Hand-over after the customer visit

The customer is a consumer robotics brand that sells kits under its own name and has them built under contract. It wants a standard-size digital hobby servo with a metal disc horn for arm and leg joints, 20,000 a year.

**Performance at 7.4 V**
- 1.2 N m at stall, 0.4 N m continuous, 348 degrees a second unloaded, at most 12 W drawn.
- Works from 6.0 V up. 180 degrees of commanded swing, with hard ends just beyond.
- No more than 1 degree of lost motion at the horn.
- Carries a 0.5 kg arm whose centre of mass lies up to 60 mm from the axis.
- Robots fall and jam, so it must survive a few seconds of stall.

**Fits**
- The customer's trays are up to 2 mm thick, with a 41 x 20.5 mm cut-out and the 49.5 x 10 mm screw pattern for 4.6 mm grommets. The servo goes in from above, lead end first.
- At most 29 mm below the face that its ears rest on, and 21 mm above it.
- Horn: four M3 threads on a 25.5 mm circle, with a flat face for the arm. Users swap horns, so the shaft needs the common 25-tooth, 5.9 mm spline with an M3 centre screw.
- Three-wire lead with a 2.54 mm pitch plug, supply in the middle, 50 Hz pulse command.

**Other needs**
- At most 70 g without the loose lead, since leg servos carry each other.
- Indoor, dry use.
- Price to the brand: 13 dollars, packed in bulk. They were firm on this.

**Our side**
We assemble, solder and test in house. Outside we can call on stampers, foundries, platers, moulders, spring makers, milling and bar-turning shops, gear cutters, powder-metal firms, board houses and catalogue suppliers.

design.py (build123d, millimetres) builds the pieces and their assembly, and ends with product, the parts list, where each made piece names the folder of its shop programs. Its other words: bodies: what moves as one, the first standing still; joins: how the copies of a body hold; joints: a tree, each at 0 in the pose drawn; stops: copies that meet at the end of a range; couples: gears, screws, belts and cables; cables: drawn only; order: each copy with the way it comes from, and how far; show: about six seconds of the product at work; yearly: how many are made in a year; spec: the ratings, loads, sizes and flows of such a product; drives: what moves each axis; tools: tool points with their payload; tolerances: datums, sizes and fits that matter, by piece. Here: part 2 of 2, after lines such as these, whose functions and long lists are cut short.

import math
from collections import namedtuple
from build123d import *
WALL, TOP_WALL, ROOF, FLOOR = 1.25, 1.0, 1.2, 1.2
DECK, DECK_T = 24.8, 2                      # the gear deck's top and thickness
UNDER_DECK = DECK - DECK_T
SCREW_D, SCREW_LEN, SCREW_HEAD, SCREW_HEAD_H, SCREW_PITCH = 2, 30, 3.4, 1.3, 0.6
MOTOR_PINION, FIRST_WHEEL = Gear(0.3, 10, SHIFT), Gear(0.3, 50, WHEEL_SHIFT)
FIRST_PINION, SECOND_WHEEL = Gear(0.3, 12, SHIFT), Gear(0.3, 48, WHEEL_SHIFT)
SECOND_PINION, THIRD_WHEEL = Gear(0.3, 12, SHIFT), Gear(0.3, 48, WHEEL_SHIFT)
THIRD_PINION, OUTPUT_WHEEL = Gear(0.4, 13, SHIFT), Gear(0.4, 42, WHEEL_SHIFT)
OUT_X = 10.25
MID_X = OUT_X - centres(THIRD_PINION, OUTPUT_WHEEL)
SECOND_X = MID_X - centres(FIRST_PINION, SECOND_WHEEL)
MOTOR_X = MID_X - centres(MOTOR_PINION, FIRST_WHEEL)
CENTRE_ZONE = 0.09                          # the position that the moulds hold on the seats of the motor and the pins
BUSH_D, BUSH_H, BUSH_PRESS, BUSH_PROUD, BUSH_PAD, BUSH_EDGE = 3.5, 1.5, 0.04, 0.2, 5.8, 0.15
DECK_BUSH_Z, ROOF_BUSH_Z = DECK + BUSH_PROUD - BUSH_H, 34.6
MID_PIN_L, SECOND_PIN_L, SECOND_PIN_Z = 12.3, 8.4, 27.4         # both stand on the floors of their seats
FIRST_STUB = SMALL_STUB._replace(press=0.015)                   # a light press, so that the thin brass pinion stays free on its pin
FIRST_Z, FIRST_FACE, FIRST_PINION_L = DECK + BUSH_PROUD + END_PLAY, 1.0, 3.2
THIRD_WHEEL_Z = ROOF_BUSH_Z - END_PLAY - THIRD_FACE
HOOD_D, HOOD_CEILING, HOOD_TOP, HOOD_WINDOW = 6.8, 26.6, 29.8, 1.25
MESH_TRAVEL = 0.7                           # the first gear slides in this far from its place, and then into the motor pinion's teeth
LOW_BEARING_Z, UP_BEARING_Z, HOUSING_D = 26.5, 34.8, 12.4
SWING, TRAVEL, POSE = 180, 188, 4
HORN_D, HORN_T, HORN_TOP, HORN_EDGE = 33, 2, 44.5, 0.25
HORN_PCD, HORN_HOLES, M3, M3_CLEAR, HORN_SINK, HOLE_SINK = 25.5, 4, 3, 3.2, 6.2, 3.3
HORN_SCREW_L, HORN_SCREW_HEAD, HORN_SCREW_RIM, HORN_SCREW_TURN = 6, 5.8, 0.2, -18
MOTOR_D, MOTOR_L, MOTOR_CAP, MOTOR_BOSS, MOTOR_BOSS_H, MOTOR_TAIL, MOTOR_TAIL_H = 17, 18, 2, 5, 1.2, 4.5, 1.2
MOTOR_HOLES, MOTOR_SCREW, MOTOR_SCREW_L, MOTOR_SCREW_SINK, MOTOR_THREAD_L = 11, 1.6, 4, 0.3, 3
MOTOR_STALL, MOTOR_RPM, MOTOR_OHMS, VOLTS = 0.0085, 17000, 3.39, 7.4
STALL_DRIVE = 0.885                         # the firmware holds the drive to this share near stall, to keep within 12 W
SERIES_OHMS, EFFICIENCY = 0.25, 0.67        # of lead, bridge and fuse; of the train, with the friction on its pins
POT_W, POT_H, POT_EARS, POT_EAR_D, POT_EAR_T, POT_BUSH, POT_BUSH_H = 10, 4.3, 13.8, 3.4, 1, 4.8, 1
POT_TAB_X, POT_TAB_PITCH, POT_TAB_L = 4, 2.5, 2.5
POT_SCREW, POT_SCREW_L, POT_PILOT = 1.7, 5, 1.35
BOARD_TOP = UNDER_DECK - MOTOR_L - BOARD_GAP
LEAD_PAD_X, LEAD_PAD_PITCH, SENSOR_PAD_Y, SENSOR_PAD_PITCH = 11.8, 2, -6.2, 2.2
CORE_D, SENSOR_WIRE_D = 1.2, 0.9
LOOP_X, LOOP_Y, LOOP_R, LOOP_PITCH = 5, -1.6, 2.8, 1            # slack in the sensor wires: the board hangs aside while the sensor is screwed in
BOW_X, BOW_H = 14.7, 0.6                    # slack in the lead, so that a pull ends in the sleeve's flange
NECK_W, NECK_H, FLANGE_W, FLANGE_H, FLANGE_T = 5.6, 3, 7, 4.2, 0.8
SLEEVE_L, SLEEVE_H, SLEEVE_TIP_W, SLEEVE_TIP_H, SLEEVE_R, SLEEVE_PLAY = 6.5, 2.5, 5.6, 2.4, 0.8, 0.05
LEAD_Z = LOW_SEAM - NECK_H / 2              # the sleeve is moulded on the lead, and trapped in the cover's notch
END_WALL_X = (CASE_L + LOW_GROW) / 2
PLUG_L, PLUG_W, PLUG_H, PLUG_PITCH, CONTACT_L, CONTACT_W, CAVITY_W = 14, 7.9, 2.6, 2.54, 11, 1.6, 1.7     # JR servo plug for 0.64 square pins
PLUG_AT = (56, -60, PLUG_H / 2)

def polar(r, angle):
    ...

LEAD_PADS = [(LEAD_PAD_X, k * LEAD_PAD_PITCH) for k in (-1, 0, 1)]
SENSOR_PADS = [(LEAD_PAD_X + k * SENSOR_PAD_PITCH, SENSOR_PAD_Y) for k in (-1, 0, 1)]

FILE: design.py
LEAD_PATH = [  # centre of the middle core, its direction, and the roll of the flat lead in degrees
    ((END_WALL_X - WALL - SLEEVE_PLAY - FLANGE_T, 0, LEAD_Z), (1, 0, 0), 0),
    ((END_WALL_X + SLEEVE_L + 1, 0, LEAD_Z), (1, 0, 0), 0),
    ((39, -0.2, 7.5), (1, 0, 0.15), 60),
    ((52, 0.5, 9), (1, 0.03, 0.05), 95),
    ((65, -0.5, 9), (1, -0.17, -0.03), 95),
    ((86, -9, 6), (1, -0.7, -0.25), 55),
    ((100, -35, 2), (0, -1, -0.08), 0),
    ((78, PLUG_AT[1], PLUG_AT[2]), (-1, 0, 0), 0),
    ((PLUG_AT[0] + 12, PLUG_AT[1], PLUG_AT[2]), (-1, 0, 0), 0),
]


def lead_core(k):
    """Core k of the lead (-1 ground, 0 supply, 1 signal), from its pad to its contact."""
    points = [["case", [*LEAD_PADS[k + 1], BOARD_TOP + CORE_D / 3], [1, 0, 0.8]],
              ["case", [BOW_X, k * (LEAD_PAD_PITCH + CORE_D) / 2, LEAD_Z + BOW_H], [1, -0.15 * k, 0]]]
    for centre, way, roll in LEAD_PATH:
        level = Vector(0, 0, 1).cross(Vector(way)).normalized()
        across = level * math.cos(math.radians(roll)) + Vector(way).normalized().cross(level) * math.sin(math.radians(roll))
        points.append(["case", list(Vector(centre) + across * k * CORE_D), list(way)])
    for x in (0, PLUG_L - 1 - CONTACT_L):
        points.append(["case", [PLUG_AT[0] - x, PLUG_AT[1] - k * PLUG_PITCH, PLUG_AT[2]], [-1, 0, 0]])
    return points


def sensor_wire(k):
    """Wire k from its tab to its pad, in a level loop above the bulk capacitor."""
    y, tab_x, tab_z, down = k * POT_TAB_PITCH, OUT_X + POT_TAB_X, UNDER_DECK - POT_H - POT_TAB_L, [0, 0, -1]
    (pad_x, pad_y), r, z = SENSOR_PADS[k + 1], LOOP_R + (k + 1) * LOOP_PITCH, tab_z - LOOP_R
    points = [([tab_x, y, tab_z], down),
              ([tab_x - LOOP_R, y, z], [-1, 0, 0]),
              ([LOOP_X, LOOP_Y + r, z], [-1, 0, 0]),
              ([LOOP_X - r, LOOP_Y, z], [0, -1, 0]),
              ([LOOP_X, LOOP_Y - r, z], [1, 0, 0]),
              ([pad_x - LOOP_R, LOOP_Y - r, z], [1, 0, 0]),
              ([pad_x, LOOP_Y - r, z - LOOP_R], down),
              ([pad_x, pad_y, BOARD_TOP], down)]
    return [["case", point, way] for point, way in points]


def hinge(name, moves, x, z):
    return {"name": name, "type": "hinge", "on": "case", "moves": moves, "at": [x, 0, z], "axis": [0, 0, 1]}


def stage(follows, drive, small, large, between):
    return {"follows": follows, "drive": drive, "ratio": -large.teeth / small.teeth, "between": between}


def put(copies, way, travel):
    return {"put": copies, "from": way, "travel": travel}


ABOVE, BELOW = [0, 0, 1], [0, 0, -1]
RATIO = math.prod(w.teeth / p.teeth for p, w in ((MOTOR_PINION, FIRST_WHEEL), (FIRST_PINION, SECOND_WHEEL), (SECOND_PINION, THIRD_WHEEL), (THIRD_PINION, OUTPUT_WHEEL)))
STALL_AMPS = STALL_DRIVE * VOLTS / (MOTOR_OHMS + SERIES_OHMS)       # in the motor
STALL = round(MOTOR_STALL * STALL_AMPS * MOTOR_OHMS / VOLTS * RATIO * EFFICIENCY, 1)
RANGE = [-TRAVEL / 2 - POSE, TRAVEL / 2 - POSE]
MOTOR = "brushed DC motor 17 x 18, 7.4 V, 17000 rpm, stall 8.5 mNm at 2.2 A, knurled shaft, nylon end cap"
POT = "rotary potentiometer 10 mm, 5 kOhm linear, 220 degrees"
BEARING = "ball bearing MR106ZZ 6 x 10 x 3"
JR_PLUG = "JR servo plug, 3 crimp contacts at 2.54 mm, 3 A"

product = {
    "name": "Digital servo with aluminium disc horn",
    "yearly": 20000,
    "pieces": {
        "Top case": {"folder": "top_case", "material": "PA6-GF30", "finish": "#2c2c2e plastic"},
        "Middle case": {"folder": "middle_case", "material": "PA6-GF30", "finish": "#2c2c2e plastic"},
        "Bottom cover": {"folder": "bottom_cover", "material": "PA6-GF30", "finish": "#2c2c2e plastic"},
        "Label": {"folder": "label", "material": "PET", "finish": "#3a3a3c plastic"},
        "Lead sleeve": {"folder": "lead_sleeve", "material": "TPU", "finish": "black rubber"},
        "Disc horn": {"folder": "disc_horn", "material": "aluminium 6061-T6", "finish": "aluminium"},
        "Output gear": {"folder": "output_gear", "material": "case-hardening steel 16MnCr5", "finish": "steel"},
        "Sensor coupler": {"folder": "sensor_coupler", "material": "acetal (POM)", "finish": "white plastic"},
        "Motor pinion": {"folder": "motor_pinion", "material": "free-cutting steel 11SMnPb30", "finish": "steel"},
        "First wheel": {"folder": "first_wheel", "material": "brass C360", "finish": "brass"},
        "First pinion": {"folder": "first_pinion", "material": "brass C360", "finish": "brass"},
        "Second wheel": {"folder": "second_wheel", "material": "brass C360", "finish": "brass"},
        "Second pinion": {"folder": "second_pinion", "material": "alloy steel 42CrMo4", "finish": "steel"},
        "Third wheel": {"folder": "third_wheel", "material": "alloy steel 42CrMo4", "finish": "steel"},
        "Third pinion": {"folder": "third_pinion", "material": "alloy steel 42CrMo4", "finish": "steel"},
        "Middle pin": {"folder": "middle_pin", "material": "bearing steel 100Cr6", "finish": "steel"},
        "Second pin": {"folder": "second_pin", "material": "bearing steel 100Cr6", "finish": "steel"},
        "Stop pin": {"folder": "stop_pin", "material": "alloy steel 42CrMo4", "finish": "steel"},
        "Pin bush": {"folder": "pin_bush", "material": "brass C360", "finish": "brass"},
        "Deck bush": {"folder": "deck_bush", "material": "brass C360", "finish": "brass"},
        "Control board": {"folder": "control_board", "material": "FR4", "finish": "green plastic"},
        "Motor can": {"bought": MOTOR, "material": "steel", "finish": "zinc steel", "grams": 13,
                      "threads": [{"male": False, "d": MOTOR_SCREW, "pitch": 0.35, "from": [0, y, 0], "to": [0, y, -MOTOR_THREAD_L]} for y in (-MOTOR_HOLES / 2, MOTOR_HOLES / 2)]},
        "Motor rotor": {"bought": MOTOR, "material": "steel", "finish": "steel", "grams": 5},
        "Potentiometer": {"bought": POT, "material": "PBT-GF30", "finish": "black plastic", "grams": 1.1},
        "Potentiometer shaft": {"bought": POT, "material": "acetal (POM)", "finish": "black plastic", "grams": 0.2},
        "Bearing inner ring": {"bought": BEARING, "material": "bearing steel 100Cr6", "finish": "steel", "grams": 0.25},
        "Bearing outer ring": {"bought": BEARING, "material": "bearing steel 100Cr6", "finish": "steel", "grams": 0.5},
        "Motor screw": {"bought": f"ISO7045 M{MOTOR_SCREW}x{MOTOR_SCREW_L}"},
        "Sensor screw": {"bought": f"TAPPING {POT_SCREW}x{POT_SCREW_L}"},
        "Case screw": {"bought": "thread-forming screw 2 x 30, small pan head, cross recess", "material": "steel", "finish": "zinc steel", "grams": 0.7,
                       "threads": [{"male": True, "d": SCREW_D, "pitch": -SCREW_PITCH, "from": [0, 0, 10 - SCREW_LEN], "to": [0, 0, -SCREW_LEN]}]},
        "Horn screw": {"bought": "countersunk screw M3 x 6, cross recess, JIS B 1111, with locking patch", "material": "steel", "finish": "blackened steel", "grams": 0.4,
                       "threads": [{"male": True, "d": M3, "pitch": 0.5, "from": [0, 0, (M3 - HORN_SCREW_HEAD) / 2], "to": [0, 0, HORN_SCREW_RIM - HORN_SCREW_L]}]},
        # The contacts' latches and crimps, like the bearings' balls, are left undrawn
        "Plug housing": {"bought": JR_PLUG, "material": "PA6", "finish": "black plastic", "grams": 0.25},
        "Plug contact": {"bought": JR_PLUG, "material": "phosphor bronze", "finish": "brass", "grams": 0.08},
    },
    "bodies": {
        "case": ["Middle case-1"],
        "output": ["Output gear-1", "Stop pin-1", "Sensor coupler-1", "Potentiometer shaft-1", "Bearing outer ring-1", "Bearing inner ring-2", "Disc horn-1", "Horn screw-1"],
        "third gear": ["Third pinion-1", "Third wheel-1"],
        "second gear": ["Second pinion-1", "Second wheel-1"],
        "first gear": ["First pinion-1", "First wheel-1"],
        "rotor": ["Motor rotor-1", "Motor pinion-1"],
    },
    "joins": [
        ["Label-1", "Top case-1", "glue"],
        ["Deck bush-1", "Middle case-1", "press"], ["Pin bush-1", "Top case-1", "press"], ["Pin bush-2", "Top case-1", "press"],
        ["Middle pin-1", "Deck bush-1", "press"], ["Second pin-1", "Middle case-1", "press"],
        ["Bearing outer ring-1", "Output gear-1", "press"], ["Bearing outer ring-2", "Top case-1", "press"],
        ["Stop pin-1", "Output gear-1", "press"], ["Sensor coupler-1", "Output gear-1", "press"],
        ["Motor pinion-1", "Motor rotor-1", "press"], ["First wheel-1", "First pinion-1", "press"],
        ["Second wheel-1", "Second pinion-1", "press"], ["Third wheel-1", "Third pinion-1", "press"],
        ["Control board-1", "Motor can-1", "solder"],
    ],
    "joints": [
        {**hinge("output", "output", OUT_X, UP_BEARING_Z), "range": RANGE},
        hinge("third gear", "third gear", MID_X, THIRD_WHEEL_Z),
        hinge("second gear", "second gear", SECOND_X, THIRD_WHEEL_Z),
        hinge("first gear", "first gear", MID_X, FIRST_Z + FIRST_FACE),
        hinge("rotor", "rotor", MOTOR_X, UNDER_DECK),
    ],
    "stops": [{"joint": "output", "at": end, "between": ["Stop pin-1", "Top case-1"]} for end in RANGE],
    "couples": [
        stage("third gear", "output", THIRD_PINION, OUTPUT_WHEEL, ["Third pinion-1", "Output gear-1"]),
        stage("second gear", "third gear", SECOND_PINION, THIRD_WHEEL, ["Second pinion-1", "Third wheel-1"]),
        stage("first gear", "second gear", FIRST_PINION, SECOND_WHEEL, ["First pinion-1", "Second wheel-1"]),
        stage("rotor", "first gear", MOTOR_PINION, FIRST_WHEEL, ["Motor pinion-1", "First wheel-1"]),
    ],
    # Stall torque and free speed at 7.4 V
    "drives": [{"joint": "output", "by": ["Motor can-1", "Motor rotor-1"], "rated": round(STALL / 3, 1), "peak": STALL, "speed": round(MOTOR_RPM * 6 / RATIO), "brake": False}],
    "tools": [{"on": "Disc horn-1", "at": [OUT_X + polar(HORN_PCD / 2, math.radians(POSE))[0], polar(HORN_PCD / 2, math.radians(POSE))[1], HORN_TOP], "payload_kg": 0.5}],
    # Rails: 6.0 to 7.4 V from the host on the red core, back on the brown one, 1.6 A at stall; 5 V, 10 mA, from the regulator U2.
    # Motor: H-bridge Q1 to Q4 and resettable fuse F1, through its two tabs in the board, 1.8 A at stall. Potentiometer: 5 V, wiper and ground on three wires from J2, read by U1.
    # Command: 50 Hz pulses of 2.5 to 8.4 V on the orange core, through Q7 to U1. There is no brake, fan or stop button: the host cuts the supply.
    "cables": [
        *[{"d": CORE_D, "finish": f"{colour} plastic", "through": lead_core(k)} for k, colour in ((-1, "#5a3020"), (0, "#e8231a"), (1, "#ff5a1e"))],
        *[{"d": SENSOR_WIRE_D, "finish": f"{colour} plastic", "through": sensor_wire(k)} for k, colour in ((-1, "black"), (0, "white"), (1, "red"))],
    ],
    # Sensor, board and lead are soldered together on the bench. The board hangs beside the case on the sensor's wires until its step.
    # All work from below, except the bottom cover and the case screws, is done before the first gear goes on.
    "order": [
        {"put": ["Middle case-1"]},
        put(["Deck bush-1", "Second pin-1"], ABOVE, 10),
        put(["Potentiometer-1", "Potentiometer shaft-1"], BELOW, 32),
        put(["Sensor screw-1", "Sensor screw-2"], BELOW, 24),
        {"group": "motor", "steps": [{"put": ["Motor can-1", "Motor rotor-1"]}, put(["Motor pinion-1"], ABOVE, 5)]},
        put(["@motor"], BELOW, 28),
        put(["Motor screw-1", "Motor screw-2"], ABOVE, 18),
        put(["Control board-1", "Lead sleeve-1"], BELOW, 10),
        {"group": "first gear", "steps": [{"put": ["First pinion-1"]}, put(["First wheel-1"], BELOW, 4)]},
        {"put": ["@first gear"], "path": [[MESH_TRAVEL, 0, 0], [0, 22, 0]]},
        put(["Middle pin-1"], ABOVE, 14),
        {"group": "second gear", "steps": [{"put": ["Second pinion-1"]}, put(["Second wheel-1"], BELOW, 6)]},
        put(["@second gear"], ABOVE, 12),
        {"group": "output gear", "steps": [{"put": ["Output gear-1"]}, put(["Stop pin-1"], ABOVE, 8), put(["Sensor coupler-1"], BELOW, 8),
                                           put(["Bearing inner ring-1", "Bearing outer ring-1"], BELOW, 6)]},
        put(["@output gear"], ABOVE, 12),
        {"group": "third gear", "steps": [{"put": ["Third pinion-1"]}, put(["Third wheel-1"], ABOVE, 5)]},
        put(["@third gear"], ABOVE, 18),
        {"group": "top", "steps": [{"put": ["Top case-1"]}, put(["Pin bush-1", "Pin bush-2"], BELOW, 15),
                                   put(["Bearing inner ring-2", "Bearing outer ring-2"], BELOW, 16)]},
        put(["@top"], ABOVE, 22),
        put(["Bottom cover-1"], BELOW, 10),
        put([f"Case screw-{n}" for n in (1, 2, 3, 4)], BELOW, 34),
        put(["Label-1"], ABOVE, 8),
        put(["Disc horn-1"], ABOVE, 8),
        put(["Horn screw-1"], ABOVE, 10),
        put(["Plug housing-1", "Plug contact-1", "Plug contact-2", "Plug contact-3"], ABOVE, 10),
    ],
    "show": [
        {"move": {"output": SWING / 2 - POSE}, "seconds": 1.2},
        {"move": {"output": -SWING / 2 - POSE}, "seconds": 2},
        {"move": {"output": SWING / 4 - POSE}, "seconds": 1.2},
        {"move": {"output": -SWING / 4 - POSE}, "seconds": 1},
        {"move": {"output": 0}, "seconds": 0.6},
    ],
    "tolerances": {
        "Middle case": {"features": [{"at": [x, 0, z], "position": CENTRE_ZONE} for x, z in (
            (MOTOR_X, UNDER_DECK + MOTOR_BOSS_H / 2), (MID_X, (DECK_BUSH_Z + DECK) / 2), (SECOND_X, (SECOND_PIN_Z + HOOD_TOP) / 2))]},
        "Top case": {"features": [{"at": [x, 0, ROOF_BUSH_Z + BUSH_H / 2], "position": CENTRE_ZONE} for x in (MID_X, SECOND_X)]},
        "First pinion": {"features": [{"at": [0, 0, FIRST_FACE / 2], "d": FIRST_STUB.major, "size": "js6"}]},
        "First wheel": {"features": [{"at": [0, 0, FIRST_FACE / 2], "d": FIRST_STUB.major - FIRST_STUB.press, "size": "JS7"}]},
    },
    "spec": {
        "grams": 62,
        "volts": VOLTS,
        "watts": round(STALL_DRIVE * VOLTS * STALL_AMPS),
        "loads": [{"joint": "output", "newton_metres": STALL}],
        "mates": [["Disc horn-1", f"PCD {HORN_PCD}"], ["Disc horn-1", "M3"]],
    },
}
